A wholesaler of welding and cutting equipment needs a portable gas cutting tractor to sell under its own label to steel fabricators and shipyards. Their cutters now guide a torch by hand along plate edges, and the uneven speed leaves a cut that must be ground. One person should set the machine on the plate, push it freely to the start, light the torch and let it travel at a steady set speed. It also cuts weld bevels and gentle curves. The wholesaler keeps spares, so worn gas parts must be replaceable with spanners.

The machine works indoors, close to the flame, on hot plate with spatter. The user's supply hoses arrive with flashback arrestors fitted and pull with up to 3 N.

| Need | Target or limit |
|---|---|
| Volume | 1,500 a year |
| Works cost | up to €450 |
| Mass with hoses | up to 8 kg, lifted by one hand |
| Size, torch upright, hoses and cord aside | up to 600 mm long, 300 mm wide |
| Supply | 220 V AC, 40 W, earthed, IP20 |
| Travel speed | 100 to 1,000 mm/min |
| Speed change at ±10% mains | up to 5% |
| Plate thickness | 5 to 80 mm, nozzle changed to suit |
| Sideways setting of the cut | at least 75 mm |
| Upright nozzle above plate | adjustable up to 20 mm |
| Bevel | 40° either way |
| Guided curve | radius 1.2 m |
| Standing | by itself on level plate at every setting |
| Change from drive to free rolling | by one finger, up to 20 N |
| Gas supply | oxygen 8 bar, G1/4 right-hand; acetylene 0.5 bar, G3/8 left-hand; EN 560 |

## Design

**What the cut asks of the machine**

1. **Pull.** The limits give 3 N from the hoses and about 3.5 N of rolling drag (5% of 70 N). On a 64 mm wheel that is 6.5 × 0.032 = 0.21 N m. One turn covers 201 mm, so 1,000 mm/min needs 5 rpm. Speed is the difficulty, not power.

**Standing up with a torch hung out to one side**

2. **Four points of support.** The drive axle lies at the front, near the torch, and two rollers run 198 mm behind it. A single caster is simpler, but it narrows the support. I estimate the mass centre 48 mm behind the axle and, at full reach, 38 mm left of centre with the hoses' 3 N hung on the nozzle, or (38 × 7.5 − 0.3 × 160) / 7.2 = 33 mm without. Tilting the torch outward to 85° swings 0.41 kg over from 150 mm above its axis and adds 0.41 × 150 / 7.2 = 8.5 mm. The cord off its guide adds 2 mm, and hoses that pull 3 N sideways 150 mm above the plate add 3 × 150 / 70 = 6.4 mm. The weight then acts 50 mm left of centre. Treads close beside the body would end at 46.7 mm and let the machine tip, so both drive wheels and the left roller stand 10 mm further out. The right roller stays in, under the lock screw. A central caster puts the support line there at 56.7 × (1 − 48/198) = 43 mm, so the machine tips. With two rollers the line stays near 56.7 mm. A counterweight would also work, but costs mass and width.

3. **Curves.** The rollers sit on a yoke that swivels 11° each way and locks with a knurled screw. That gives 198 / tan 11° = 1.02 m. Each roller is a 6000 bearing running on its own outer ring, the same bearing as on the axle, which saves a part and its cost.

**From 5,000 rpm to 5 rpm**

4. **Motor lengthwise.** The motor body is 80 mm long, and its fan shaft adds 12 mm. The machine's housing is 74 mm wide at its belt, so a motor set across it would stick out.

5. **Two worm stages.** Ratios of 25 and 40 give 1,000:1. A spur train at 4:1 a stage needs five stages and more bearings. The motor gives 20 W at 5,000 rpm, or 0.038 N m. Less 0.004 for its seal, and at about 40% efficiency a stage, the axle gets 0.034 × 1,000 × 0.16 = 5.4 N m. The treads slip at about 0.6 N m, and the slow bronze wheel is rated at 2. Brass wheel keys shear at about 10 N m if a wheel wedges. Even with all 70 N of weight on one wheel, the 6000 bearing beside it carries 70 × 76 / 49 = 109 N, and the gear teeth add about 40 N at the treads' slip; both are little for its size.

6. **Hardened worms, bronze wheels.** The worms are 16MnCr5. The wheels are hobbed straight across without a throat, so they need running in. Both meshes dip in grease that stands above the motor shaft, so a lip seal and an O-ring close the motor's spigot.

**Rolling free although worms lock**

7. **A dog clutch at the axle.** The lead angles are 3.4° and 3.8°, so the wheels can't drive the worms back. The slow wheel therefore runs loose and drives through a keyed sleeve with 15 square jaws. They overlap by 2.2 mm and part by 1.3 mm after a 3.5 mm stroke. With only five jaws bearing at 10 N m they see 10,000 / 11.5 / (5 × 3 × 2.2) = 26 MPa.

8. **Lever and cam.** A spring of 18.5 N holds the jaws in. A 48 mm lever with a cam track draws them out and rests behind a 0.6 mm crest. Without friction the tip needs 23.7 × tan 22.7° × 24 / 48 = 5 N. It stands between body and heat shield, and is reached from above.

**Steady speed at this price**

9. **Brushed motor, thyristor, no encoder.** A stepper or an encoder loop holds speed better, but adds cost. The board fires against the motor's own voltage, so a slowing motor is fed earlier. The speed knob sits in the handle, and the board on the right shell, away from the flame.

**Placing the flame**

10. **Crosswise.** A 14 mm hexagon bar carries the torch. Unlike a round bar it can't turn in its holder. At full reach the bar itself bends about 12 × 118³ / (3 × 210,000 × 2,309) = 0.01 mm; its 0.1 mm of play in the holder counts for more. A rack and a 12-tooth pinion move it 30 mm a turn over 85 mm.

11. **Height.** An M8 screw lifts the bar holder in a dovetail over 30 mm and holds by itself. The last 10 mm down serve bevels, which raise the nozzle tip.

12. **Bevel.** A wing nut draws a 15° cone into the arm. At 730 N it holds 730 × 0.15 × 6.9 / sin 15° = 2.9 N m, against 1.3 from torch and hoses. A flat face at the same radius would hold a quarter of that.

**Keeping heat and gas where they belong**

13. **Shield.** Copper spreads the heat, a 3 mm open stainless frame encloses still air, and a steel sheet backs it. The stack stands 25 mm off the body's belt. It must be bolted as high as its slots allow: 2.3 mm lower, the back sheet would rest on the left roller's screw and hinder the swivel.

14. **Manifold on the gear head.** Supply hoses fixed straight to the torch would pull on the bar. They end on a brass manifold instead, and two short hoses go on to the torch. Unlike threads prevent crossed gases at both ends.

15. **Torch that comes apart.** Head, tubes, mixer and spigot are one brazed lance, plugged into the valve body on two O-rings and held by one nut. The injector then unscrews. The cutting nozzle has its own thread and land, so it changes with the plate thickness.

**Making**

- Gear case: gravity die-cast A356, machined. Cover and both housing shells: die-cast A380. Castings form bosses, vents and ribs at once; whether that repays their dies at 1,500 a year is still to be costed. They need draft, and 3 mm walls keep the mass down.
- Handle: moulded PA6-GF30 V0, which insulates switch and speed knob.
- Bar holder in steel, arm, torch ring and valve wing in brass: investment cast, then machined at the fits.
- Valve body: forged brass, drilled.
- Axle, spindles, nozzles and inlets: turned. Yoke, fork and shield layers: laser cut.
- Bought: motor, fan, bearings, seals, keys, switches, potentiometer, star knobs, cord and hose fittings.

**Assembly and service**

1. Build axle and upright shaft on the bench, pressing bearings by their inner rings.
2. Fit motor, upright shaft and axle in the case, then fork, shift rod and spring. Close the cover, fit the lever and seals, and fill with grease through the breather's hole.
3. Fit guide, holder, bar, height screw and wheels.
4. Fit board and reversing switch in the right shell. Clamp the cord in its entry block, add handle and block, connect the leads and close with the left shell.
5. Fit the truck, set the speed trimmers through the left vents, then fit the shield.
6. Braze the lance and inlets, assemble and test the torch free of grease, then mount manifold, arm, torch and hoses. Test for leaks and earth continuity.

Nozzles, O-rings, injector and spindles come out with spanners.

**Check against the brief**

The carrying handle called for below is not yet drawn in the model that follows, and holds up its release.

- Volume: the processes chosen suit it; their makers must confirm 1,500 a year. Cost: not costed; the encoderless drive and shared bearings serve it, but parts, dies and assembly must be priced against €450 before release.
- Mass: met, 7.2 kg with hoses. One-hand lift: missed. It takes 70 N, but the handle lies behind the mass centre, so the nose hangs down. A carrying handle must be added over the mass centre, and the manifold's four hoses, which rise just there, must leave to the right instead. Side by side, 27 mm apart for the spanner, four unions take 108 mm, and the manifold is 59 mm long. Their places, and the torch hoses' way at every reach and bevel, have to be worked out first. The handle's weight comes out of the 0.8 kg left.
- Size: met, about 515 × 268 mm.
- Supply: 220 V, earthed, with 3.5 mm vents for IP20; the 40 W input is to be tested.
- Speed: 1,005 mm/min at the motor's rated speed, only 0.5% over the top asked for. The motor needs a guaranteed least speed, and both ends are to be tested. Mains effect: not shown; it has to be worked out from the firing circuit and tested at 198 and 242 V.
- Plate thickness: to be tested; the 1.6 mm nozzle is one of the set needed. The others aren't in the model yet, and their bores have to be worked out.
- Sideways: met, 83 mm with the torch upright, where the wing nut's washer meets the shield's edge, and 85 mm with the torch's top leaned back a little. Near the shield the nut's wings must stand upright, so the bevel is set first.
- Nozzle height: met, 26 mm. Bevel: met, 85° with the torch's top outward and 40° with it inward. From there to 45° the fuel knob can touch the height knob when the bar is set low. With the top outward the cut runs nearer to the machine, at 40° by 42 × tan 40° = 35 mm. There the bar must stand at least 18 mm out from its innermost place, or the left wheel and roller follow onto the off-cut, which can drop and tip the machine. That leaves 160 − 35 − 58 = 67 mm of sideways setting at this bevel, less than the 75 mm asked for. The bar is long enough, but its rack and stop slot must grow by 8 mm, with the standing worked out anew, and the bar needs a mark at 18 mm.
- Curve: met by geometry, 1.02 m at the machine's centre and 1.18 m at the upright nozzle at full reach; an inward bevel there needs the bar drawn in a little. Both wheels share one axle and scrub, so the rollers' side grip has to be worked out against theirs, and the cut is to be tested. Tighter curves need the handle lifted.
- Standing: to be tested. With full reach, the torch at 85°, the cord off its guide and the hoses pulling 3 N sideways, the estimated margin is 56.7 − 50 = 6.7 mm. A pull that acts 300 mm above the plate, on tall arrestors, would use it up. The nipples already end at 131 mm, so the supply unions must be laid flat, as for the carrying handle.
- Clutch: estimated 8 N, and up to 16 N under load, to be tested.
- Heat and spatter: not shown; grease, seals, hoses and left roller must be measured on hot plate during a long cut.
- Gas connections: met, G1/4 right-hand and G3/8 left-hand to EN 560. Pressure tightness: to be tested.

Hazards still open: nothing holds the machine on a slope with the clutch out. Switching off stops travel, not gas. The buyer must be asked whether a brake and a gas shut-off are wanted. A blocked motor relies on its fuse and thermal cut-out. The torch has no arrestors of its own.

design.py (build123d, millimetres) builds the pieces and their assembly, and ends with product, the parts list, where each made piece names the folder of its shop programs. Its other words: bodies: what moves as one, the first standing still; joins: how the copies of a body hold; joints: a tree, each at 0 in the pose drawn; holds_by: the pair that keeps a setting, or hand, or load; flexible: thin and springy; stops: copies that meet at the end of a range; couples: gears, screws, belts and cables; followers: pushed along until they touch; rolls: how it runs on the floor; springs: their two ends; cables: drawn only; order: each copy with the way it comes from, and how far; show: about six seconds of the product at work; along: threaded on before the wire is fixed; yearly: how many are made in a year; spec: the ratings, loads, sizes and flows of such a product; drives: what moves each axis; tools: tool points with their payload. Part 1 of 4:

FILE: design.py
"""Hand-guided oxy-fuel cutting tractor, 220 V, 40 W. x runs forward, y to the left; the drive axle lies at x = 0."""
import functools
import math
from typing import NamedTuple

from build123d import *


X, Y, Z = Vector(1, 0, 0), Vector(0, 1, 0), Vector(0, 0, 1)
COARSE = {3: 0.5, 4: 0.7, 5: 0.8, 6: 1.0, 8: 1.25}
DRAFT = 1.0
BOSS_DRAFT = 1.5
BEARING_FIT = 0.006  # k5 journals; all outer rings slide in H7 seats, so that no press force goes through the balls
RUNNING = 0.05
BRAZE_GAP, BOND_GAP = 0.08, 0.04

# ---------------------------------------------------------------- drive
AXLE_Z = 32
WHEEL_D, WHEEL_W, WHEEL_Y = 64, 11, 46  # the tread is knurled and drawn plain; the left wheel runs 3 mm from the shield's rivets
AXLE_D, AXLE_END_D, AXLE_SEAT_D = 10, 8, 12  # the slow wheel turns, and the clutch sleeve slides, on the seats beside the collar
AXLE_COLLAR_D, AXLE_COLLAR_W, SLOW_WHEEL_FLOAT = 15, 3, 0.3
AXLE_BEARING, SHAFT_BEARING = (10, 26, 8), (6, 19, 6)  # 6000 and 626
AXLE_BEARING_Y = 20.5
AXLE_FLOAT, AXLE_SHIM_T = 0.3, 0.25  # the room behind the bearing in the cover, and the shim that is picked to suit the gasket's squeeze
SEAL_D, SEAL_W, SEAL_LAND_D = 17, 3, 9.95  # the bearings pass over the seals' lands without touching
FAST_MODULE, FAST_TEETH, FAST_WORM_D = 0.6, 25, 10
SLOW_MODULE, SLOW_TEETH, SLOW_WORM_D = 0.8, 40, 12
BACKLASH = 0.04
FAST_WHEEL_W, SLOW_WHEEL_W = 8, 10
SHAFT_X = -(SLOW_MODULE * SLOW_TEETH + SLOW_WORM_D) / 2
SHAFT_Y = (FAST_MODULE * FAST_TEETH + FAST_WORM_D) / 2
FOOT_BEARING_Z, FOOT_PAD_Z, TOP_BEARING_Z = 13.5, 18, 87
MOTOR_Z, MOTOR_FACE_X = 54, -56
MOTOR_D, MOTOR_L, MOTOR_SHAFT_D, MOTOR_SPIGOT_D = 45, 80, 5, 20
MOTOR_BOLT_R, MOTOR_FLANGE_T = 27, 4
MOTOR_SPIGOT_L, MOTOR_RING_Z, MOTOR_SEAL = 6, 3.4, (MOTOR_SHAFT_D, 12, 5)  # the spigot carries an O-ring outside and a lip seal inside
LEAD_IN_L, LEAD_IN_ANGLE = 1, 30  # for that O-ring
MOTOR_BOLTS = [(MOTOR_BOLT_R * math.cos(math.radians(a)), MOTOR_BOLT_R * math.sin(math.radians(a))) for a in (0, 120, 240)]
WORM_PIN_Z, WHEEL_PIN_Z = -13, 8  # from the middle of the teeth
SHAFT_SEAT_D = 8

# ---------------------------------------------------------------- clutch
JAWS, JAW_D, JAW_H, JAW_PLAY = 15, (20, 26), 3, 1.5  # square jaws on slow wheel and sleeve, with their play in degrees
JAW_TIP_GAP, JAW_RECESS, CLUTCH_STROKE = 0.8, 3.5, 3.5
FORK_Y, FORK_T, FORK_PLAY, GROOVE_D, SLEEVE_FLANGE_T = -8.5, 3, 0.4, 20, 2.8
FORK_R, FORK_EYE_R, FORK_TIP = (10.5, 17), 6, 1
ROD_X, ROD_Z, ROD_D, ROD_THREAD, ROD_TAIL_D, ROD_NOSE_D = -42, 65, 8, 5, 4, 5
ROD_END_Y, ROD_THREAD_Y, ROD_RING_Y, ROD_SLOT = -27, (-16, -9), 33.5, (1, 1.5)
CLUTCH_PAD_Y, CLUTCH_BOSS_Y, CLUTCH_BOSS_D = 26.5, 38.5, 12  # the case's bosses for rod and lever, behind the heat shield
SPRING_SEAT_Y, SPRING_POST_D, SPRING_POST_HOLE = -29.5, 8, 11  # inside the cover
SPRING_D, SPRING_WIRE, SPRING_COILS, SPRING_FREE = 12, 1, 6, 34
LEVER_L, LEVER_T, LEVER_SWING = 48, 10, 30  # it stands between flank and shield, and ends under the shield's edge
LEVER_PIN_L = LEVER_T + 0.25  # ISO 7379
CAM_R, CAM_W, CAM_DEPTH, CAM_FLAT, CAM_CREST, CAM_DETENT = 24, 6.4, 6.5, 5.5, 4.3, 0.6
PIVOT_Z = ROD_Z - CAM_R

# ---------------------------------------------------------------- body
BOTTOM_Z, DECK_Z, HEAD_Z, PAD_Z = 10, 102, 97, 98
DECK_Y, BELT_Y, KEEL_Y = 27, 37, 33
BELT_Z = (37, 52)
WALL, EDGE_R = 3, 2.5
HOUSING_FRONT, DECK_REAR, HOUSING_REAR, TAIL_Z = -55.5, -243, -262, 23
CASE_REAR, CASE_FRONT, GUIDE_X = -55, 41, 29
SPLIT_Y, GASKET_T = -20, 0.5
CASE_ROOM = (-50, 25.5, 13.5, 93)  # x from, x to, z from, z to
WHEEL_WELL_R, WHEEL_WELL_Y = 35, 32
WELL_LOBE, WELL_LOBE_D = (-35, 27), 12
CHIN_X, CHIN_Z = 32, 30
FILLER, FILLER_Y, FILLER_BOSS_D, FILLER_THREAD = (0, 77), 35, 14, 8  # behind the heat shield, 13 mm over the grease; M8 x 1 for the breather
NOSE_POCKET, NOSE_POCKET_D, NOSE_POCKET_Y = (24.5, 87), 6.5, 25
COVER_SCREWS = [(-46.5, 87), (25, 86), (-46.5, 19), (25, 19)]
COVER_SEAT_Y = 25.5
DOWELS = [(-36, 88), (26, 57)]
DOWEL_D = 3
LUGS, LUG_Y, LUG_SEAT_Y = [(-62, 87), (-62, 18.5)], 20, 25
HANDLE_SCREW, HANDLE_SEAT_Y, CHEEK_Y = (-235.5, 87), 22.5, 16
TAIL_SCREW, TAIL_SEAT_Y = (-252, 30), 9
PEG, PEG_D = (-229, 62), 6
SHIELD_BOSSES, SHIELD_BOSS_D, SHIELD_BOSS_Y = [(-235.5, 71), (22, 70)], 22, 36.5
VENT_W, VENT_TOP, VENT_PITCH, VENT_ROWS = 3.5, 89, 7.5, 4
FRONT_VENTS, REAR_VENTS, VENT_STAGGER = (-129, -95), (-207, -170), 2.4
STRIP = (-238, -66, 38, 50)
TRUCK_X, ARCH_W, ARCH_Z = -198, 25, 43
WINDOW_Z, TONGUE_X, TONGUE_Y = 54, -222, 21
ENTRY_X, ENTRY_L, ENTRY_W, ENTRY_TOP, ENTRY_LIP, ENTRY_EDGE_R = -97, 54, 22, 115, 3, 2
GLAND_X, GLAND_THREAD_L, POST_X, CORD_D = -93, 8, -116, 6.5
TOGGLE_Y, TOGGLE_Z = -8, 45
EARTH, EARTH_Y, CASE_EARTH, ENTRY_EARTH_X = (-143, 88), 19, (20, 75), -75.5  # an earth screw in each shell, in the gear case and in the entry block
FAN_SHELF_X, FAN_SHELF_Z = (-148.5, -137), (29.5, 78.5)  # they keep the leads out of the fan
BOARD_X, BOARD_Y, BOARD_Z = -186, -19, 72
BOARD_L, BOARD_W, BOARD_T = 70, 42, 1.6
BARRIER_T, BOARD_SPACER_L = 0.5, 2
BOARD_HOLES = [(a * (BOARD_L / 2 - 4), b * (BOARD_W / 2 - 4)) for a in (-1, 1) for b in (-1, 1)]
PLATE_X, PLATE_Y, PLATE_L, PLATE_W, PLATE_T = -165, -11.5, 60, 22, 0.5
PLATE_RIVETS_X, PLATE_RIVET_D = (-26, 26), 2
PLATE = Pos(PLATE_X, 0, DECK_Z) * Rot(DRAFT, 0, 0) * Pos(0, PLATE_Y, 0)

# ---------------------------------------------------------------- handle
GRIP_Z, GRIP_Y, GRIP_EDGE_Y, GRIP_WALL = 62, 15.5, 12.5, 2.5
GRIP_END, HOOK_X, HOOK_Z = -371, -387, 51
GRIP_SCREW = (-362, 92)
GRIP_PANEL, PANEL_R, PANEL_DEPTH = (-352, -262, 68, 96), 13, 0.4
CHEQUER_PITCH, CHEQUER_SIDE = 4, 2
DIAL_X, DIAL_Y, DIAL_Z, DIAL_D, DIAL_L = -270, 7, 83, 21, 17
POT_RIB_X, POT_RIB_T, POT_PAD_T, POT_BUSH_D, POT_FLATS = -263, 2, 2.6, 7, 6
FAST_TAB_Y, WIPER_TAB_Y, SLOW_TAB_Y = -3.5, 0, 3.5  # the potentiometer's clockwise end, wiper and other end
ROCKER_Y, ROCKER_Z, ROCKER_HOLE = 21.2, 71, (19, 7.1)
SLOPE = math.degrees(math.atan2(DECK_REAR - HOUSING_REAR, DECK_Z - BELT_Z[1]))

# ---------------------------------------------------------------- rear truck
YOKE_T, YOKE_Y, YOKE_LEG, YOKE_TOP, YOKE_BEAM = 12, 37, 10, 39, 11.7
ROLLER_Y, ROLLER_Z, LOCK_Z = 40, 13, 34  # the lock screw's 12 mm collar stands 2 mm over the roller
LEFT_ROLLER_Y = 50  # further out, in line with the left wheel, to carry the torch at full reach
KING_PIN_D, KING_PIN_L, KING_PIN_THREAD = 8, 12.25, 11  # ISO 7379
TRUCK_PLATE, TRUCK_HUMP_W, TRUCK_SCREW_Y = (15, 44, 4), 12, 15
SWIVEL = 11

# ---------------------------------------------------------------- heat shield
SHIELD_Y, SHIELD_LAYERS = 62, (1.5, 3, 1.5)
SHIELD_OUTLINE = [(41, 106, 12), (-254, 106, 5), (-254, 27, 6), (-208, 19, 20), (41, 19, 16)]
SHIELD_RIVETS = [(-245, 94), (-147, 94), (-62, 94), (33, 92), (-236, 33), (-147, 29), (-62, 29), (24, 29)]
SHIELD_SLOT, SHIELD_SLOT_W, RIVET_HOLE_D = 22, 6.6, 3.2
SHIELD_RIM, SHIELD_WEB, SHIELD_PAD = 5, 9, 10  # half the pad under each bolt; all three are sizes of the core

# ---------------------------------------------------------------- height slide and cross bar
BAR_X, BAR_Z = 55, 88
LIFT_X, LIFT_D = 39, 8
LIFT_RANGE = (-7, 23)  # the upright nozzle stands up to 26 mm over the plate; the last 10 mm down serve bevels, which lift its tip
# The tip stands 75 to 160 mm left of the centre line, and the left treads end at y = 56.7. At full reach with the hoses' drag the centre of mass lies at y = 38,
# with a 45 degree outward bevel as well at 42, and with the cord off its guide too at 44. With the torch at 85 degrees and the hoses pulling 3 N sideways,
# not down on the nozzle, the weight acts at 50: the tractor stands by itself at every setting of the bar.
BAR_RANGE = (-15, 70)  # set by the stop slot
GUIDE_W, GUIDE_Z, GUIDE_FLOOR_X = 39.4, (CHIN_Z, 97), 32.5
DOVETAIL_Y, DOVETAIL_ANGLE, GIB_T = 13, 60, 2.5
GIB_Z, GIB_SCREWS_X, GIB_SCREWS_Z, GIB_SEAT_Y = (32, 96), 35.5, (41, 77), 11.6
GUIDE_SCREWS_Z = (36, 80)
LIFT_NUT_L, LIFT_BORE_D = 16, 10.6  # the holder's thread, and the room under it for the stop washer
HOLDER_Z, HOLDER_Y, TUBE_D, TUBE_Y = (-48, -4), 15, 20, (-30, 45)
TUBE_MOUTH_D, TUBE_MOUTH_L = 16.8, 3
RELIEF_X, RELIEF_R = -9, 6  # the tube's back is milled away where it rises past the bracket
BRACKET_X, BRACKET_W, BRACKET_Z = (14, 45), 28, (109, 119)
BRACKET_SCREWS = [(19.5, -7.5), (19.5, 7.5)]
LIFT_PIN_Z, LIFT_KNOB_GAP = 126, 0.6  # the pin is drilled with the knob held on a feeler gauge
DISC_SPRING_T, DISC_SPRING_H = 0.4, 0.9  # DIN 2093 C 16
BAR_AF, BAR_Y, SPIGOT_D = 14, (-124, 92), 12
RACK_MODULE, PINION_TEETH, PINION_SHIFT = 0.8, 12, 0.4
RACK_PITCH_Z, RACK_GAPS = -6, (-31, 8)
PINION_Z = RACK_PITCH_Z - RACK_MODULE * (PINION_TEETH / 2 + PINION_SHIFT)
PINION_W, PINION_SHAFT_D, BUSH_D, BUSH_X, KNOB_PIN_X = 14, 8, 12.5, (7.5, 23), 28.5
STOP_SCREW_Y, STOP_SLOT_W, THUMB_Y, THUMB_ANGLE = 38, 3, 32, 30

# ---------------------------------------------------------------- arm and torch
HUB_D, HUB_L, LEAN = 22, 22, 6
ARM_IN, ARM_DOWN, ARM_T = 13, 39, 11  # the wing nut turns clear of the shield but for the bar's innermost 8 mm, where its wings stand upright
WASHER_T, CLAMP_WASHER_T = 1.6, 3
SLEEVE_D, SLEEVE_X, STUD_D = 19, (-12, 13), 10
CONE_D, CONE_L, CONE_ANGLE, CONE_GAP = 16, 8, 15, 1  # the tilt clamp's cone: 730 N from the wing nut hold 2.9 N m against 1.3 from torch and hoses, and it lets go by itself
RING_X, RING_D, RING_H, HEAD_D = 41, 33, 20, 22
BEVEL_TICKS, TICK_W, TICK_L, TICK_DEPTH = range(-45, 46, 15), 0.8, 5, 0.5  # the bevel scale on the ring's neck, and its index on the sleeve
HEAD_TOP, HEAD_FACE, HEAD_FLATS = 20, -18, 14
MIX_X, CUT_X, TUBE_SOCKET = -6, 6.5, 6
NOZZLE_TIP, NOZZLE_FLANGE = -46, 5
VALVES_Z, BARREL_D, BARREL_Z, BLOCK_TOP, INLET_Y = 150, 20, (-18, 12), 31, 8
SEAT_X, CUT_SEAT_Y, CUT_VALVE_Z, VALVE_L, SEAT_D = 6, 15, 16, 15, 2.5
# The heating oxygen's needle only meters, and runs clear in its reamed seat; the steep cone behind it shuts the valve.
NEEDLE_SEAT_D, NEEDLE_PLAY, NEEDLE_L = 2, 0.02, 0.9
NEEDLE_ANGLE, SHUT_ANGLE = 4, 30  # half the angles of needle and cone
CUT_OUT_Y, CUT_OUT_Z, CUT_TUBE_D, CUT_TUBE_BEND, CUT_TUBE_R = 18.5, -2, 6, 30, 18
MIXER_END, MIXER_NUT_D, MIXER_NUT_Z, MIXER_NUT_AF = -41, 19.5, (-39, -18.5), 17
NECK_THREAD, NECK_END, SOCKET_FLOOR = 16, -26, -14  # the valve body's neck for the mixer nut, M16 x 1
VALVE_LIFT, VALVE_RESERVE, SQUARE = 1.5, 1.6, 4.2  # a seat may bed in by the reserve before the handle meets its gland
KNOB_D, KNOB_Z, FLUTES, FLUTE_D = 22, (11.5, 25.5), 8, 4
O_RING_CORD, RING_SEAT, RING_GROOVE_W = 1.5, 1.2, 2.1  # every O-ring is squeezed by 20% and fills 70% of its groove
PORT_THREAD, PORT_D, STEM_BORE = 10, 11, 6.5  # M10 x 1 ports with a counterbore for the ring, and the bore that the small rings run in

# ---------------------------------------------------------------- manifold, cord guide
MANIFOLD_X, MANIFOLD_W, MANIFOLD_H = (-50, 9), 48, 18
MANIFOLD_SCREWS_X, MANIFOLD_SLOT_W, MANIFOLD_LEDGE = (-45, 1), 10, 9
NIPPLES_X, GAS_Y, NIPPLE_H = (-41, -14), 14, 15
OXYGEN_THREAD, FUEL_THREAD, G_PITCH = 13.16, 16.66, 1.337  # G1/4 and G3/8 left-hand, EN 560
WIRE_D, POST_Z, POST_BEND, POST_BEND_R, LOOP_R, LOOP_ANGLE = 5, (92, 226), 73, 8, 35, 335


# ================================================================ features
class Drilling(NamedTuple):
    """A hole from `at` along a direction. kind: drill, flat (bottom), ream, bore, tap or sink."""
    kind: str
    at: tuple
    along: tuple
    d: float
    depth: float
    thread: float = 0
    pitch: float = 0


def drilled(at, along, d, depth, kind="drill"):
    return Drilling(kind, tuple(at), tuple(Vector(along).normalized()), d, depth)


def tapped(at, along, size, thread, depth=None, pitch=None, kind="tap"):
    pitch = pitch or COARSE[size]
    return Drilling(kind, tuple(at), tuple(along), size, depth or thread + 2.5 * pitch, thread, pitch)


def sunk(at, along, d):
    return Drilling("sink", tuple(at), tuple(along), d, d / 2)


def place(at, along=Z, spin=0):
    """A location whose z points along a direction."""
    along = Vector(along).normalized()
    across = Y if abs(along.X) > 0.99 else X - along * along.X
    return Plane(origin=tuple(at), x_dir=across, z_dir=along).location * Rot(0, 0, spin)


def outline(points, plane=Plane.XY):
    """A sketch through corners (u, v) or (u, v, radius)."""
    if sum(a[0] * b[1] - b[0] * a[1] for a, b in zip(points, [*points[1:], points[0]])) < 0:
        points = points[::-1]
    with BuildSketch() as sketch:
        Polygon(*[p[:2] for p in points], align=None)
        for u, v, *radius in points:
            if radius and radius[0]:
                fillet(sketch.vertices().sort_by_distance((u, v, 0))[0], radius[0])
    return sketch.sketch.moved(plane.location)


def panel(u0, u1, v0, v1, radius=0):
    return [(u0, v0, radius), (u1, v0, radius), (u1, v1, radius), (u0, v1, radius)]


def revolved(points):
    """A solid of revolution about z through (radius, z)."""
    with BuildPart() as part:
        revolve(outline(points, Plane.XZ), Axis.Z)
    return part.part


def cut_holes(holes):
    for hole in holes:
        r = (hole.d - hole.pitch) / 2
        point = r * math.tan(math.radians(31)) * (hole.kind in ("drill", "tap"))
        if hole.kind == "sink":
            wall = [(r, 0)]
        elif hole.pitch:
            wall = [(hole.d / 2, 0), (hole.d / 2, hole.thread), (r, hole.thread), (r, hole.depth)]
        else:
            wall = [(r, 0), (r, hole.depth)]
        add(revolved([(0, 0), *wall, (0, hole.depth + point)]).moved(place(hole.at, hole.along)), mode=Mode.SUBTRACT)


def drafted(points, y0, y1, draft=DRAFT, inset=0):
    """An outline in x and z, which stands at y0 and narrows toward y1."""
    face = outline(points)
    with BuildSketch() as sketch:
        add(face)
        if inset:
            offset(amount=-inset)
    with BuildPart() as part:
        extrude(sketch.sketch.moved(Plane.XZ.offset(abs(y0) * (1 if y0 * (y1 - y0) > 0 else -1)).location), abs(y1 - y0), taper=draft)
    return part.part.mirror(Plane.XZ) if y1 > y0 else part.part


def boss(centre, d, y0, y1, draft=BOSS_DRAFT):
    """A round boss along y, which is d across at y0 and widens toward y1."""
    length = abs(y1 - y0)
    cone = revolved([(0, 0), (d / 2, 0), (d / 2 + length * math.tan(math.radians(draft)), length), (0, length)])
    return cone.moved(place((centre[0], y0, centre[1]), Y * (y1 - y0)))


def rib(points, y0, y1):
    """A rib along y, with this outline at its free end y0, which widens toward y1."""
    return drafted(points, y1, y0, inset=-abs(y1 - y0) * math.tan(math.radians(DRAFT)))


def tied_boss(centre, r, toward, y0, y1):
    """A boss that runs into the wall or corner beside it; toward: (-1, 0 or 1) in x and in z."""
    spans = [c + end * (r + 8 * (end == way)) for c, way in zip(centre, toward) for end in (-1, 1)]
    return rib(panel(*spans, r - 0.1), y0, y1)


def along_x(points):
    """An outline in y and z, drawn out over the machine's length."""
    with BuildPart() as part:
        extrude(outline(points, Plane.YZ), 450, both=True)
    return part.part


def block(x0, x1, y0, y1, z0, z1):
    return Solid.make_box(x1 - x0, y1 - y0, z1 - z0, Plane((x0, y0, z0)))


def flank_y(z):
    """Half the body's width above its belt."""
    return BELT_Y + (DECK_Y - BELT_Y) * (z - BELT_Z[1]) / (DECK_Z - BELT_Z[1])


def flanks(side, inset=0):
    """The body's section: it leans in from the belt to the deck and to the keel."""
    keel = KEEL_Y - (BELT_Y - KEEL_Y) * BOTTOM_Z / (BELT_Z[0] - BOTTOM_Z)
    points = [(-30, 0), (keel - inset, 0), (BELT_Y - inset, BELT_Z[0], 20), (BELT_Y - inset, BELT_Z[1], 20), (flank_y(110) - inset, 110), (-30, 110)]
    return along_x([(side * p[0], *p[1:]) for p in points])


def shell_body(points, y0, side, section, radius, inset=0):
    """A drafted side outline, cut to a section, with the edge of its flank rounded."""
    with BuildPart() as part:
        add(drafted(points, y0, side * (BELT_Y + 1), inset=inset))
        add(section, mode=Mode.INTERSECT)
        if radius:
            flank = [face for face in part.faces() if face.normal_at().Y * side > 0.7]
            edges = [edge for face in flank for edge in face.edges()]
            fillet([edge for edge in edges if sum(edge.is_same(other) for other in edges) == 1], radius)
    return part.part


class Turned(NamedTuple):
    """A round piece along z: outside and inside as (radius, z) with z rising, grooves as (radius, from, to)."""
    outside: list
    inside: list = []
    grooves: list = []
    holes: list = []


def stepped(start, *steps, edge=0.4, inside=False):
    """A contour from steps (diameter, end) or (diameter, end, chamfer); free corners are chamfered."""
    points, way = [], -1 if inside else 1
    for k, (d, end, *own) in enumerate(steps):
        r, size = d / 2, own[0] if own else edge
        rises = [way * (r - steps[j][0] / 2) if 0 <= j < len(steps) else size * 2 for j in (k - 1, k + 1)]
        first, last = (size if rise > size else 0 for rise in rises)
        points += [(r - way * first, start), (r, start + first)] if first else [(r, start)]
        points += [(r, end - last), (r - way * last, end)] if last else [(r, end)]
        start = end
    return points


def ring_groove(radius, z):
    return radius, z - RING_GROOVE_W / 2, z + RING_GROOVE_W / 2


def turn(piece):
    ends = piece.inside[::-1] or [(0, piece.outside[-1][1]), (0, piece.outside[0][1])]
    revolve(outline([*piece.outside, *ends], Plane.XZ), Axis.Z)
    for radius, start, end in piece.grooves:
        revolve(outline(panel(radius, 40, start, end), Plane.XZ), Axis.Z, mode=Mode.SUBTRACT)
    cut_holes(piece.holes)


def turned(piece):
    with BuildPart() as part:
        turn(piece)
    return part.part


def lead_angle(module, worm_d):
    return math.degrees(math.atan(module / worm_d))


def cut_worm(module, worm_d, start, end):
    """A right-hand, single-start worm thread; its groove faces +x at z = 0."""
    lead, r, slope = math.pi * module, worm_d / 2, math.tan(math.radians(20))
    gap = lambda radius: (lead / 2 + BACKLASH) / 2 + (radius - r) * slope
    root, tip = r - 1.25 * module, r + 1.2 * module
    section = outline([(root, -gap(root)), (tip, -gap(tip)), (tip, gap(tip)), (root, gap(root))], Plane.XZ)
    groove = Solid.sweep(section.face(), Edge.make_helix(lead, lead, r), is_frenet=True)
    for k in range(math.floor(start / lead) - 1, math.ceil(end / lead) + 1):
        add(groove.moved(Pos(0, 0, k * lead)), mode=Mode.SUBTRACT)


def teeth(module, count, width, helix=0, shift=0):
    """Involute teeth, centred on z = 0, where a tooth points along +x."""
    pitch_r, pressure = module * count / 2, math.radians(20)
    base, root, tip = pitch_r * math.cos(pressure), pitch_r - (1.2 - shift) * module, pitch_r + (1 + shift) * module
    involute = lambda angle: math.tan(angle) - angle
    half = lambda r: ((math.pi / 2 + 2 * shift * math.tan(pressure)) * module - BACKLASH) / (2 * pitch_r) + involute(pressure) - involute(math.acos(min(base / r, 1)))
    twist = width * math.tan(math.radians(helix)) / pitch_r
    point = lambda r, angle: (r * math.cos(angle - twist / 2), r * math.sin(angle - twist / 2))
    radii = [root + (tip - root) * k / 5 for k in range(6)]
    with BuildSketch() as sketch:
        with BuildLine():
            for k in range(count):
                mid, step = 2 * math.pi * k / count, 2 * math.pi / count
                Spline(*[point(r, mid - half(r)) for r in radii])
                RadiusArc(point(tip, mid - half(tip)), point(tip, mid + half(tip)), -tip)
                Spline(*[point(r, mid + half(r)) for r in radii[::-1]])
                RadiusArc(point(root, mid + half(root)), point(root, mid + step - half(root)), -root)
        make_face()
    face = sketch.face().moved(Pos(0, 0, -width / 2))
    return Solid.extrude_linear_with_rotation(face, (0, 0, 0), Z * width, math.degrees(twist)) if helix else Solid.extrude(face, Z * width)


class Keyway(NamedTuple):
    """A DIN 6885 key, and its seat on the +x side of a shaft along z."""
    shaft_d: float
    w: float
    length: float
    depth: float

    @property
    def floor(self):
        return self.shaft_d / 2 - self.depth

    @property
    def hub(self):
        return self.floor + self.w + 0.2


GEAR_KEY, WHEEL_KEY = Keyway(AXLE_SEAT_D, 4, 12, 2.5), Keyway(AXLE_END_D, 2, 6, 1.2)


# ================================================================ gear head
HEAD_SIDE = [(CASE_REAR, BOTTOM_Z, 4), (CHIN_X, BOTTOM_Z, 5), (CASE_FRONT, CHIN_Z - 2, 10), (CASE_FRONT, HEAD_Z, 6), (CASE_REAR, HEAD_Z, 4)]
CHEEK_POCKET = [(GUIDE_X + 1, 21, 1), (CHIN_X + 2, 21, 1.5), (CASE_FRONT - WALL, CHIN_Z - 1, 3), (CASE_FRONT - WALL, HEAD_Z - WALL, 3), (GUIDE_X + 1, HEAD_Z - WALL, 1)]
MOTOR_PAD, DECK_PAD = panel(MOTOR_FACE_X - 0.8, CASE_REAR + 3, 27, 80, 1.5), panel(-52, GUIDE_X - 0.5, HEAD_Z - 3, PAD_Z + 0.8, 1.5)
COVER_Y = SPLIT_Y - GASKET_T
FACE_STOCK, FILLER_STOCK = 0.5, 1
EARTH_PAD_X = -43  # it keeps the earth screw's hole blind
CORED_Y, CORED_Z = -12.5, (84, 91)  # the case's rear corners are cored from the left flank


def head_skin(y0, side):
    """The outside of the gear case (side 1) or its cover (side -1), with wheel well and shield boss."""
    with BuildPart() as part:
        add(shell_body(HEAD_SIDE, y0, side, flanks(side), EDGE_R))
        add(boss((0, AXLE_Z), 2 * WHEEL_WELL_R, side * WHEEL_WELL_Y, side * 40, 5), mode=Mode.SUBTRACT)
        if side < 0:
            add(boss(WELL_LOBE, WELL_LOBE_D, -WHEEL_WELL_Y, -40, 5), mode=Mode.SUBTRACT)
        add(boss(SHIELD_BOSSES[1], SHIELD_BOSS_D - 2, side * SHIELD_BOSS_Y, side * 31, 8))
        add(boss(SHIELD_BOSSES[1], 4, side * 26, side * 40), mode=Mode.SUBTRACT)
    return part.part


def head_room(y0, side):
    with BuildPart() as part:
        add(drafted(panel(*CASE_ROOM, 3), y0, side * BELT_Y))
        add(flanks(side, WALL + 0.2), mode=Mode.INTERSECT)
        add(boss((0, AXLE_Z), 2 * (WHEEL_WELL_R + WALL), side * (WHEEL_WELL_Y - WALL), side * 40, 5), mode=Mode.SUBTRACT)
        if side < 0:
            add(boss(WELL_LOBE, WELL_LOBE_D + 2 * WALL, WALL - WHEEL_WELL_Y, -40, 5), mode=Mode.SUBTRACT)
        add(boss((0, AXLE_Z), AXLE_BEARING[1] + 5.5, side * (AXLE_BEARING_Y + 0.3), side * 40), mode=Mode.SUBTRACT)
        add(rib(panel(-5, 5, 0, AXLE_Z - 10, 1), side * (AXLE_BEARING_Y + 0.3), side * 40), mode=Mode.SUBTRACT)
        add(tied_boss(SHIELD_BOSSES[1], 6, (1, 0), side * 23, side * 40), mode=Mode.SUBTRACT)
        for x, z in COVER_SCREWS:
            add(tied_boss((x, z), 6.2 if side < 0 else 5.3 if x < 0 else 3.6, (1 if x > 0 else -1, 1 if z > MOTOR_Z else -1), y0 - side, side * 40), mode=Mode.SUBTRACT)
        (rear_x, _), (front_x, front_z) = DOWELS
        add(rib(panel(CASE_REAR, rear_x + 4, CORED_Z[0] - 2.8, HEAD_Z, 3), y0 - side, side * 40), mode=Mode.SUBTRACT)
        add(rib(panel(front_x - 3.5, GUIDE_X + 3, front_z - 4, front_z + 4, 3), y0 - side, side * 40), mode=Mode.SUBTRACT)
        add(boss((0, AXLE_Z), AXLE_BEARING[1] - 1.6, side * (AXLE_BEARING_Y + AXLE_BEARING[2] - 0.6), side * (AXLE_BEARING_Y - 0.2)))
    return part.part


def cheek_pocket(y0, side):
    return drafted(CHEEK_POCKET, y0, side * BELT_Y) & flanks(side, WALL + 0.2) - boss((0, AXLE_Z), 2 * (WHEEL_WELL_R + WALL), side * (WHEEL_WELL_Y - WALL), side * 40, 5)


@functools.cache
def case_skin():
    y0 = SPLIT_Y - FACE_STOCK
    with BuildPart() as part:
        add(head_skin(y0, 1))
        add(drafted(MOTOR_PAD, y0, 31, 0.6) & flanks(1, WALL + 0.5))
        add(drafted(DECK_PAD, y0, MANIFOLD_W / 2 + 0.5, 0.7))
        for x, z in LUGS:
            add(drafted([(x - 4.8, z - 4.8, 4.7), (CASE_REAR + 2, z - 4.8, 1), (CASE_REAR + 2, z + 4.8, 1), (x - 4.8, z + 4.8, 4.7)], y0, LUG_Y, 0.7))
        add(boss(COVER_SCREWS[2], 6, CORED_Y, 40, 0.8), mode=Mode.SUBTRACT)
        add(rib(panel(COVER_SCREWS[0][0] - 3.8, DOWELS[0][0] + 1.5, *CORED_Z, 3), CORED_Y, 40), mode=Mode.SUBTRACT)
        add(boss(NOSE_POCKET, NOSE_POCKET_D, NOSE_POCKET_Y, 40, 3), mode=Mode.SUBTRACT)
        add(boss(FILLER, FILLER_BOSS_D, FILLER_Y + FILLER_STOCK, 29.5, 8))
        for z, foot, core in ((ROD_Z, flank_y(ROD_Z) - 2, 6), (PIVOT_Z, BELT_Y - 2, 3.5)):
            add(boss((ROD_X, z), CLUTCH_BOSS_D, CLUTCH_BOSS_Y + FILLER_STOCK, foot, 8))
            add(boss((ROD_X, z), core, CLUTCH_PAD_Y + WALL, 40, 2), mode=Mode.SUBTRACT)
    return part.part


@functools.cache
def case_casting():
    y0 = SPLIT_Y - FACE_STOCK
    with BuildPart() as room:
        add(head_room(y0, 1))
        # pads for the upright shaft's bearings, and ribs under tapped holes
        add(rib(panel(SHAFT_X - 12, SHAFT_X + 11.5, 5, FOOT_PAD_Z, 2), SHAFT_Y - 12.5, 40), mode=Mode.SUBTRACT)
        add(rib(panel(SHAFT_X - 12, SHAFT_X + 12.5, TOP_BEARING_Z + 2, 100, 2), SHAFT_Y - 12.5, 40), mode=Mode.SUBTRACT)
        for x in (MANIFOLD_SCREWS_X[1], BRACKET_SCREWS[0][0]):
            add(rib(panel(x - 4, x + 4, 91, 100, 1.5), -12, 40), mode=Mode.SUBTRACT)
        for z in GUIDE_SCREWS_Z:
            add(rib(panel(22, GUIDE_X, z - 4, z + 4, 2), -6, 40), mode=Mode.SUBTRACT)
        add(rib(panel(CASE_REAR, EARTH_PAD_X, CASE_EARTH[1] - 4.5, CORED_Z[0] + 2, 3), CASE_EARTH[0] - 4.5, 40), mode=Mode.SUBTRACT)
        add(tied_boss(NOSE_POCKET, NOSE_POCKET_D / 2 + WALL, (1, 1), NOSE_POCKET_Y - WALL, 40), mode=Mode.SUBTRACT)
        add(rib(panel(CASE_REAR, ROD_X + 6.5, ROD_Z - 6.5, CASE_EARTH[1], 3), CLUTCH_PAD_Y, 40), mode=Mode.SUBTRACT)
        add(rib(panel(CASE_REAR, ROD_X + 10, PIVOT_Z - 5.5, PIVOT_Z + 5.5, 3), CLUTCH_PAD_Y, 40), mode=Mode.SUBTRACT)
    with BuildPart() as part:
        add(case_skin())
        add(room.part, mode=Mode.SUBTRACT)
        add(drafted(panel(GUIDE_X + 0.3, 60, -10, 120), y0, GUIDE_W / 2, 0.7), mode=Mode.SUBTRACT)
        add(cheek_pocket(GUIDE_W / 2 - 1, 1), mode=Mode.SUBTRACT)
        for centre in COVER_SCREWS[::2]:
            add(boss(centre, 2.6, CORED_Y, y0, DRAFT), mode=Mode.SUBTRACT)
    return part.part


def axle_seat(side):
    """The axle brings both its bearings; they slide into the case (side 1) and into the cover, where a shim lies behind."""
    start, play = (0, side * (AXLE_BEARING_Y - 0.5), AXLE_Z), AXLE_FLOAT * (side < 0)
    return [drilled(start, Y * side, AXLE_BEARING[1], AXLE_BEARING[2] + 0.5 + play, "bore"), drilled(start, Y * side, 21, AXLE_BEARING[2] + 1, "flat"), drilled(start, Y * side, SEAL_D, 13, "bore")]


CAP_THREAD, CAP_Z = 20, TOP_BEARING_Z + SHAFT_BEARING[2]
CASE_HOLES = [
    *axle_seat(1),
    *[tapped((x, SPLIT_Y, z), Y, 4, 10, 11.5) for x, z in COVER_SCREWS],
    *[drilled((x, SPLIT_Y, z), Y, DOWEL_D, 9, "ream") for x, z in DOWELS],
    *[tapped((x, side * LUG_Y, z), -Y * side, 4, 9) for x, z in LUGS for side in (-1, 1)],
    tapped((SHIELD_BOSSES[1][0], SHIELD_BOSS_Y, SHIELD_BOSSES[1][1]), -Y, 6, 9, 10.8),
    drilled((MOTOR_FACE_X, 0, MOTOR_Z), X, MOTOR_SPIGOT_D, 8.5, "bore"),
    *[tapped((MOTOR_FACE_X, y, MOTOR_Z + z), X, 4, 8.5, 9.7) for y, z in MOTOR_BOLTS],
    tapped((MOTOR_FACE_X, *CASE_EARTH), X, 4, 7.8, 9.4),
    tapped((FILLER[0], FILLER_Y, FILLER[1]), -Y, FILLER_THREAD, 9.5, 11.5, 1),
    drilled((ROD_X, CLUTCH_BOSS_Y, ROD_Z), -Y, ROD_D, CLUTCH_BOSS_Y - CLUTCH_PAD_Y + 1.5, "ream"),
    tapped((ROD_X, CLUTCH_BOSS_Y, PIVOT_Z), -Y, 6, CLUTCH_BOSS_Y - CLUTCH_PAD_Y + 2),
    drilled((SHAFT_X, SHAFT_Y, PAD_Z), -Z, SHAFT_BEARING[1], PAD_Z - CORED_Z[0] + 5, "bore"),  # the ring slides here, so that the cap sets the end play
    tapped((SHAFT_X, SHAFT_Y, PAD_Z), -Z, CAP_THREAD, PAD_Z - CAP_Z, pitch=1, kind="thread"),
    drilled((SHAFT_X, SHAFT_Y, FOOT_PAD_Z + 1), -Z, SHAFT_BEARING[1], FOOT_PAD_Z + 1 - FOOT_BEARING_Z, "bore"),
    drilled((SHAFT_X, SHAFT_Y, FOOT_BEARING_Z), -Z, 14, 0.7, "flat"),
    tapped((MANIFOLD_SCREWS_X[0], 0, PAD_Z), -Z, 5, 9),
    tapped((MANIFOLD_SCREWS_X[1], 0, PAD_Z), -Z, 5, 10, 11.5),
    *[tapped((x, y, PAD_Z), -Z, 4, 9.8, 11) for x, y in BRACKET_SCREWS],
    *[tapped((GUIDE_X, 0, z), -X, 4, 8.8, 10) for z in GUIDE_SCREWS_Z],
]


def make_gear_case():
    with BuildPart() as part:
        add(case_casting())
        for faced in (block(-80, 60, -30, SPLIT_Y, 0, 110), block(-80, 60, -30, 40, PAD_Z, 110), block(-60, MOTOR_FACE_X, -30, 40, 24, 81.9), block(GUIDE_X, 60, -30, GUIDE_W / 2 + 0.3, 0, 110)):
            add(faced, mode=Mode.SUBTRACT)
        add(boss(FILLER, FILLER_BOSS_D + 2, FILLER_Y, 40), mode=Mode.SUBTRACT)
        add(block(CASE_REAR, 0, CLUTCH_BOSS_Y, 40, 0, 110), mode=Mode.SUBTRACT)
        cut_holes(CASE_HOLES)
        for d, at in ((MOTOR_SPIGOT_D, MOTOR), (ROD_D, place((ROD_X, CLUTCH_BOSS_Y, ROD_Z), -Y))):
            mouth = d / 2 + LEAD_IN_L * math.tan(math.radians(LEAD_IN_ANGLE))
            add(revolved([(0, 0), (mouth, 0), (d / 2, LEAD_IN_L), (0, LEAD_IN_L)]).moved(at), mode=Mode.SUBTRACT)
    return part.part


@functools.cache
def cover_skin():
    with BuildPart() as part:
        add(head_skin(COVER_Y + FACE_STOCK, -1))
        for centre in COVER_SCREWS:
            add(boss(centre, 8, -COVER_SEAT_Y, -40, 2), mode=Mode.SUBTRACT)
    return part.part


@functools.cache
def cover_casting():
    y0 = COVER_Y + FACE_STOCK
    with BuildPart() as room:
        add(head_room(y0, -1))
        # the clutch spring's seat, and the post that guides it and the shift rod's tail
        add(tied_boss((ROD_X, ROD_Z), SPRING_D / 2 + 0.5, (-1, 0), SPRING_SEAT_Y, -40), mode=Mode.SUBTRACT)
        add(boss((ROD_X, ROD_Z), SPRING_POST_D, y0, -40, 2), mode=Mode.SUBTRACT)
    with BuildPart() as part:
        add(cover_skin())
        add(room.part, mode=Mode.SUBTRACT)
        add(cheek_pocket(y0, -1) - boss(COVER_SCREWS[1], 12.5, y0 + 1, -40, DRAFT) - boss(SHIELD_BOSSES[1], 15, y0 + 1, -40, DRAFT), mode=Mode.SUBTRACT)
    return part.part


COVER_HOLES = [
    *axle_seat(-1),
    *[drilled((x, COVER_Y, z), -Y, 4.5, 6) for x, z in COVER_SCREWS],
    *[drilled((x, COVER_Y, z), -Y, DOWEL_D + 0.02, 18, "ream") for x, z in DOWELS],
    tapped((SHIELD_BOSSES[1][0], -SHIELD_BOSS_Y, SHIELD_BOSSES[1][1]), Y, 6, 9, 10.8),
    drilled((ROD_X, COVER_Y, ROD_Z), -Y, ROD_TAIL_D, SPRING_POST_HOLE, "flat"),
    *[drilled((GIB_SCREWS_X, -BELT_Y, z), Y, 8, 6, "flat") for z in GIB_SCREWS_Z],
    *[drilled((GIB_SCREWS_X, -BELT_Y, z), Y, 4.5, 17) for z in GIB_SCREWS_Z],
]


def make_gear_cover():
    with BuildPart() as part:
        add(cover_casting())
        add(block(-80, 60, COVER_Y, 0, 0, 110), mode=Mode.SUBTRACT)
        cut_holes(COVER_HOLES)
    return part.part


def make_gasket():
    with BuildPart() as part:
        with BuildSketch():
            add(outline([(CASE_REAR, BOTTOM_Z, 4), (GUIDE_X, BOTTOM_Z, 1), (GUIDE_X, HEAD_Z, 1), (CASE_REAR, HEAD_Z, 4)]))
            add(outline([(-50, 25, 1), (-40.5, 25, 3), (-40.5, 13.5, 1), (19, 13.5, 1), (19, 25, 3), (25.5, 25, 1), (25.5, 51, 1), (21, 51, 2), (21, 63, 2), (25.5, 63, 1), (25.5, 80, 1), (19, 80, 3), (19, 93, 1), (-31.5, 93, 1), (-31.5, 81, 3), (-50, 81, 1)]), mode=Mode.SUBTRACT)
            with Locations(*COVER_SCREWS):
                Circle(2.25, mode=Mode.SUBTRACT)
            with Locations(*DOWELS):
                Circle(DOWEL_D / 2 + 0.15, mode=Mode.SUBTRACT)
        extrude(amount=GASKET_T)
    return part.part


# ================================================================ gearing
# The worms are hardened and their flanks polished. The case is half filled with 150 g of fluid gear grease, NLGI 00, for life: both meshes dip in it.
# It stands over the motor's shaft and the axle, so each has its lip seals; the breather in the filler hole keeps warm air from pressing on them.
# The wheels are hobbed straight across and run in under load; 0.01 mm of bedding brings the flanks under 450 MPa. They have no throat
FAST_WORM_Z, SLOW_WORM_Z = (-7, 7), (-7, 7)
MOTOR_WORM = Turned(stepped(-17, (8.2, FAST_WORM_Z[0], 0.3), (FAST_WORM_D + 2 * FAST_MODULE, FAST_WORM_Z[1], 1.3)), stepped(-17, (MOTOR_SHAFT_D + 0.02, FAST_WORM_Z[1]), edge=0.2, inside=True))
MOTOR_WORM_PIN = drilled((0, 4.1, WORM_PIN_Z), -Y, 2, 9)


def make_motor_worm():
    with BuildPart() as part:
        turn(MOTOR_WORM)
        cut_worm(FAST_MODULE, FAST_WORM_D, *FAST_WORM_Z)
        cut_holes([MOTOR_WORM_PIN])
    return part.part


WORM_SHAFT = Turned(stepped(FOOT_BEARING_Z - AXLE_Z, (SHAFT_BEARING[0] - 0.02, FOOT_BEARING_Z + SHAFT_BEARING[2] - AXLE_Z), (8, SLOW_WORM_Z[0]), (SLOW_WORM_D + 2 * SLOW_MODULE, SLOW_WORM_Z[1], 1.8),
                            (9.6, MOTOR_Z - FAST_WHEEL_W / 2 - AXLE_Z, 0.2), (SHAFT_SEAT_D - 0.02, TOP_BEARING_Z - AXLE_Z), (SHAFT_BEARING[0] + BEARING_FIT, CAP_Z - AXLE_Z), edge=0.3))
WORM_SHAFT_PIN = drilled((0, SHAFT_SEAT_D / 2, MOTOR_Z + WHEEL_PIN_Z - AXLE_Z), -Y, 2.5, 9)


def make_worm_shaft():
    with BuildPart() as part:
        turn(WORM_SHAFT)
        cut_worm(SLOW_MODULE, SLOW_WORM_D, *SLOW_WORM_Z)
        cut_holes([WORM_SHAFT_PIN])
    return part.part


FAST_WHEEL = Turned(stepped(-FAST_WHEEL_W / 2, (FAST_MODULE * (FAST_TEETH + 2), FAST_WHEEL_W / 2, 0), (12.5, 12)), stepped(-FAST_WHEEL_W / 2, (SHAFT_SEAT_D, 12), inside=True))
FAST_WHEEL_PIN = drilled((-6.25, 0, WHEEL_PIN_Z), X, 2.5, 13.5)
SLOW_HUB = (-9, AXLE_BEARING_Y - SHAFT_Y - SLOW_WHEEL_FLOAT / 2)
SLOW_WHEEL = Turned(stepped(SLOW_HUB[0], (JAW_D[1], -SLOW_WHEEL_W / 2, 0.3), (SLOW_MODULE * (SLOW_TEETH + 2), SLOW_WHEEL_W / 2, 0), (15, SLOW_HUB[1], 0.3)),
                    stepped(SLOW_HUB[0], (JAW_D[0], SLOW_HUB[0] + JAW_RECESS, 0), (AXLE_SEAT_D, SLOW_HUB[1]), edge=0.3, inside=True))
JAW_GAP_ANGLE = (360 / JAWS + JAW_PLAY) / 2


def worm_wheel(blank, module, count, width, worm_d):
    turn(blank)
    Cylinder(module * count, width, mode=Mode.SUBTRACT)
    add(teeth(module, count, width, lead_angle(module, worm_d)))
    revolve(outline([(0, blank.inside[0][1]), *blank.inside, (0, blank.inside[-1][1])], Plane.XZ), Axis.Z, mode=Mode.SUBTRACT)


def cut_hub_keyway(key, play=0):
    add(block(0, key.hub, -(key.w + play) / 2, (key.w + play) / 2, -30, 30), mode=Mode.SUBTRACT)


def jaw_gaps(z, first):
    """The gaps between jaws with radial flanks; the first lies at this angle."""
    slope = math.tan(math.radians(JAW_GAP_ANGLE / 2))
    gap = outline([(r, side * r * slope) for side in (1, -1) for r in (JAW_D[0] / 2 - 1, JAW_D[1] / 2 + 1)[::side]])
    with BuildSketch(Plane.XY.offset(z)) as gaps:
        with PolarLocations(0, JAWS, start_angle=first):
            add(gap)
    return gaps.sketch


def make_fast_wheel():
    with BuildPart() as part:
        worm_wheel(FAST_WHEEL, FAST_MODULE, FAST_TEETH, FAST_WHEEL_W, FAST_WORM_D)
        cut_holes([FAST_WHEEL_PIN])
    return part.part


def make_slow_wheel():
    with BuildPart() as part:
        worm_wheel(SLOW_WHEEL, SLOW_MODULE, SLOW_TEETH, SLOW_WHEEL_W, SLOW_WORM_D)
        extrude(jaw_gaps(SLOW_HUB[0], 0), JAW_H, dir=Z, mode=Mode.SUBTRACT)
    return part.part


WHEEL_HUB_W = 8.5
AXLE_END = WHEEL_Y + WHEEL_HUB_W - 0.3
JOURNAL_D, JOURNAL_END = AXLE_D + BEARING_FIT, AXLE_BEARING_Y + AXLE_BEARING[2]
COLLAR_Y = SHAFT_Y + SLOW_HUB[0] + JAW_RECESS - SLOW_WHEEL_FLOAT / 2

AXLE = Turned(stepped(-AXLE_END, (AXLE_END_D - 0.02, -WHEEL_Y), (SEAL_LAND_D, -JOURNAL_END), (JOURNAL_D, -AXLE_BEARING_Y), (AXLE_SEAT_D - RUNNING, COLLAR_Y - AXLE_COLLAR_W), (AXLE_COLLAR_D, COLLAR_Y),
                      (AXLE_SEAT_D - RUNNING, AXLE_BEARING_Y), (JOURNAL_D, JOURNAL_END), (SEAL_LAND_D, WHEEL_Y), (AXLE_END_D - 0.02, AXLE_END), edge=0.3),
              holes=[tapped((0, 0, side * AXLE_END), -Z * side, 3, 9) for side in (-1, 1)])
AXLE_KEYS = [(GEAR_KEY, FORK_Y + 1.5), (WHEEL_KEY, WHEEL_Y + 4.2), (WHEEL_KEY, -WHEEL_Y - 4.2)]


def key_seat(key, z):
    with BuildSketch(Plane.YZ.offset(key.floor)) as sketch:
        with Locations((0, z)):
            SlotOverall(key.length, key.w, rotation=90)
    return sketch.sketch


def make_axle():
    with BuildPart() as part:
        turn(AXLE)
        for key, z in AXLE_KEYS:
            extrude(key_seat(key, z), 5, mode=Mode.SUBTRACT)
    return part.part


BEARING_CAP = Turned(stepped(0, (18.6, 0.6, 0), (CAP_THREAD, PAD_Z - CAP_Z - 0.3, 0.5)), holes=[drilled((0, 0, 0), Z, 14, 0.8, "flat")])
CAP_PIN_HOLES = [drilled((x, 0, PAD_Z - CAP_Z - 0.3), -Z, 3, 2.2, "flat") for x in (-6, 6)]


def make_bearing_cap():
    with BuildPart() as part:
        turn(BEARING_CAP)
        cut_holes(CAP_PIN_HOLES)
    return part.part


# ================================================================ clutch
# The slow wheel is loose on the axle and drives it through the keyed sleeve. A spring behind the fork holds the jaws in mesh, and the shift rod's nose in the lever's greased cam track.
# Lever forward: drive. Lever back: the nose climbs the ramp, drops behind its crest and stays there, and the tractor rolls freely. The track's ends stop the lever.
GROOVE_Y = (FORK_Y - (FORK_T + FORK_PLAY) / 2, FORK_Y + (FORK_T + FORK_PLAY) / 2)
SLEEVE_Y = (GROOVE_Y[0] - SLEEVE_FLANGE_T, SHAFT_Y + SLOW_HUB[0] + JAW_H - JAW_TIP_GAP)
CLUTCH_SLEEVE = Turned(stepped(SLEEVE_Y[0], (JAW_D[1], SLEEVE_Y[1]), edge=0.3), stepped(SLEEVE_Y[0], (AXLE_SEAT_D, SLEEVE_Y[1] - JAW_RECESS), (JAW_D[0], SLEEVE_Y[1], 0), edge=0.5, inside=True), [(GROOVE_D / 2, *GROOVE_Y)])


def make_clutch_sleeve():
    with BuildPart() as part:
        turn(CLUTCH_SLEEVE)
        cut_hub_keyway(GEAR_KEY, RUNNING)
        extrude(jaw_gaps(SLEEVE_Y[1] - JAW_H, 180), JAW_H, dir=Z, mode=Mode.SUBTRACT)
    return part.part


def make_clutch_fork():
    eye, (inside, outside) = (ROD_X, ROD_Z - AXLE_Z), FORK_R
    with BuildPart() as part:
        with BuildSketch():
            SlotCenterPoint((eye[0] / 2, eye[1] / 2), eye, 2 * FORK_EYE_R)
            Circle(outside)
            Circle(inside, mode=Mode.SUBTRACT)
            add(outline(panel(-inside, inside, -outside, 0)), mode=Mode.SUBTRACT)
            add(outline(panel(-outside, outside, -outside, -FORK_TIP)), mode=Mode.SUBTRACT)
            with Locations(eye):
                Circle(ROD_THREAD / 2 + 0.15, mode=Mode.SUBTRACT)
        extrude(amount=FORK_T)
    return part.part


LEVER_Y = CLUTCH_BOSS_Y + LEVER_PIN_L  # its outer face, which the spring holds against the pin's head
ROD_TIP_Y, FORK_FACE_Y = LEVER_Y - LEVER_T + CAM_DEPTH, FORK_Y - FORK_T / 2
SHIFT_ROD = Turned(stepped(ROD_END_Y, (ROD_TAIL_D - 0.15, ROD_THREAD_Y[0], 0.5), (ROD_THREAD, FORK_FACE_Y + FORK_T), (ROD_D - RUNNING, CLUTCH_BOSS_Y - 0.5), (ROD_NOSE_D, ROD_TIP_Y, 0), edge=0.3),
                   grooves=[ring_groove(ROD_D / 2 - RING_SEAT, ROD_RING_Y)])


def make_shift_rod():
    with BuildPart() as part:
        turn(SHIFT_ROD._replace(outside=[*SHIFT_ROD.outside[:-1], (ROD_NOSE_D / 2, ROD_TIP_Y - ROD_NOSE_D / 2)]))
        with Locations((0, 0, ROD_TIP_Y - ROD_NOSE_D / 2)):
            Sphere(ROD_NOSE_D / 2)
        with Locations((0, 0, ROD_END_Y)):  # a screwdriver holds the rod while its nut is tightened
            Box(ROD_D, ROD_SLOT[0], 2 * ROD_SLOT[1], mode=Mode.SUBTRACT)
    return part.part


LEVER_OUTLINE = [(side * x, y, r) for side in (1, -1) for x, y, r in [(7, -7, 6.5), (7, 11, 8), (11.5, 18, 5), (11.5, CAM_R + 5, 4), (3.5, CAM_R + 9, 6), (3.5, LEVER_L, 3)][::side]]
LEVER_HOLE = drilled((0, 0, LEVER_T), -Z, KING_PIN_D, LEVER_T + 1.5, "ream")
CAM_END = CAM_R * math.sin(math.radians(LEVER_SWING / 2)) + ROD_NOSE_D / 2
CAM_MIDDLE = CAM_R * (1 + math.cos(math.radians(LEVER_SWING / 2))) / 2
CAM_FLOOR = [(x, LEVER_T - CAM_DEPTH + lift) for x, lift in ((-CAM_END, 0), (-CAM_FLAT, 0), (CAM_CREST, CLUTCH_STROKE + CAM_DETENT), (CAM_FLAT, CLUTCH_STROKE), (CAM_END, CLUTCH_STROKE))]
CAM_CORNER_R, CAM_ROOT_R = 1.5, 1.1


def make_clutch_lever():
    with BuildPart() as track:
        extrude(outline([*CAM_FLOOR, (CAM_END, LEVER_T), (-CAM_END, LEVER_T)], Plane.XZ), LEVER_L, both=True)
        extrude(outline(panel(-CAM_END, CAM_END, CAM_MIDDLE - CAM_W / 2, CAM_MIDDLE + CAM_W / 2, CAM_CORNER_R)), LEVER_T, mode=Mode.INTERSECT)
        floor = [edge for face in track.faces() if face.normal_at().Z < -0.5 for edge in face.edges()]
        fillet([edge for edge in floor if sum(edge.is_same(other) for other in floor) == 1], CAM_ROOT_R)
    with BuildPart() as part:
        extrude(outline(LEVER_OUTLINE), LEVER_T)
        add(track.part, mode=Mode.SUBTRACT)
        cut_holes([LEVER_HOLE, sunk(LEVER_HOLE.at, -Z, KING_PIN_D + 0.8), sunk((0, 0, 0), Z, KING_PIN_D + 0.8)])
    return part.part


SPRING_FITTED = FORK_FACE_Y - SPRING_SEAT_Y


def make_clutch_spring():
    return make_ring(SPRING_D - 2 * SPRING_WIRE, SPRING_D, SPRING_FITTED)


# ================================================================ wheels and rear truck
WHEEL_DISH_D = 51
DRIVE_WHEEL = Turned(stepped(0, (WHEEL_D, WHEEL_W), edge=0.5), [(AXLE_END_D / 2 + 0.3, 0), (AXLE_END_D / 2, 0.3), (AXLE_END_D / 2, WHEEL_HUB_W), (WHEEL_DISH_D / 2 - 1, WHEEL_HUB_W), (WHEEL_DISH_D / 2, WHEEL_W)])
WHEEL_WASHER_T = 2.5
WHEEL_WASHER = Turned(stepped(0, (20, WHEEL_WASHER_T)), [(1.7, 0), (1.7, WHEEL_WASHER_T - 1.66), (3.36, WHEEL_WASHER_T)])


def make_drive_wheel():
    with BuildPart() as part:
        turn(DRIVE_WHEEL)
        cut_hub_keyway(WHEEL_KEY)
    return part.part


def make_wheel_washer():
    return turned(WHEEL_WASHER)


YOKE_OUTLINE = [(side * y, z, r) for side in (1, -1) for y, z, r in [(YOKE_Y - YOKE_LEG, YOKE_TOP - YOKE_BEAM, 3), (YOKE_Y - YOKE_LEG, 7, 1), (YOKE_Y, 7, 1), (YOKE_Y, YOKE_TOP, 1)][::side]]
YOKE_HOLES = [drilled((0, YOKE_TOP, YOKE_T / 2), -Y, KING_PIN_D, YOKE_BEAM + 1, "ream"), drilled((-YOKE_Y, LOCK_Z, YOKE_T / 2), X, 6.6, YOKE_Y - 20), tapped((-20, LOCK_Z, YOKE_T / 2), X, 6, 18.5, 20.5),
              *[tapped((side * YOKE_Y, ROLLER_Z, YOKE_T / 2), -X * side, 6, YOKE_LEG + 2, YOKE_LEG + 3.6) for side in (-1, 1)]]


def make_truck_yoke():
    with BuildPart() as part:
        extrude(outline(YOKE_OUTLINE), YOKE_T)
        cut_holes(YOKE_HOLES)
    return part.part


TRUCK_PLATE_HOLES = [tapped((0, 0, 0), Z, 6, KING_PIN_THREAD + 2, KING_PIN_THREAD + 3.6),
                     *[hole for y in (-TRUCK_SCREW_Y, TRUCK_SCREW_Y) for hole in (drilled((0, y, 0), Z, 4.5, 5), sunk((0, y, 0), Z, 9.4))]]
TRUCK_PLATE_OUTLINE = panel(-TRUCK_PLATE[0] / 2, TRUCK_PLATE[0] / 2, -TRUCK_PLATE[1] / 2, TRUCK_PLATE[1] / 2, 2)


def make_truck_plate():
    with BuildPart() as part:
        extrude(outline(TRUCK_PLATE_OUTLINE), TRUCK_PLATE[2])
        with BuildSketch():
            Rectangle(TRUCK_PLATE[0], TRUCK_HUMP_W)
        extrude(amount=KING_PIN_THREAD)
        cut_holes(TRUCK_PLATE_HOLES)
    return part.part


ROLLER_END = ROLLER_Y + AXLE_BEARING[2]
ROLLER_SLEEVE_L = ROLLER_END - 0.2 - YOKE_Y
ROLLER_SLEEVE = Turned(stepped(0, (12, ROLLER_Y - YOKE_Y, 0.2), (AXLE_BEARING[0] - 0.01, ROLLER_SLEEVE_L), edge=0.3), stepped(0, (6.2, ROLLER_SLEEVE_L), edge=0.2, inside=True))


def make_roller_sleeve():
    return turned(ROLLER_SLEEVE)


LEFT_ROLLER_END = LEFT_ROLLER_Y + AXLE_BEARING[2]
LEFT_SLEEVE_L = LEFT_ROLLER_END - 0.2 - YOKE_Y
LEFT_ROLLER_SLEEVE = Turned(stepped(0, (12, LEFT_ROLLER_Y - YOKE_Y, 0.2), (AXLE_BEARING[0] - 0.01, LEFT_SLEEVE_L), edge=0.3), stepped(0, (6.2, LEFT_SLEEVE_L), edge=0.2, inside=True))


def make_left_roller_sleeve():
    return turned(LEFT_ROLLER_SLEEVE)


# ================================================================ housing
HOUSING_SIDE = [(-30, BOTTOM_Z, 6), (-30, DECK_Z, 6), (DECK_REAR, DECK_Z, 5), (HOUSING_REAR, BELT_Z[1], 8), (HOUSING_REAR, TAIL_Z, 6), (TRUCK_X - 8, TAIL_Z, 5), (TRUCK_X + 7, BOTTOM_Z, 5)]
HOUSING_SCREWS = [(LUGS[0], LUG_Y, LUG_SEAT_Y), (LUGS[1], LUG_Y, LUG_SEAT_Y), (HANDLE_SCREW, CHEEK_Y, HANDLE_SEAT_Y), (TAIL_SCREW, 0, TAIL_SEAT_Y)]
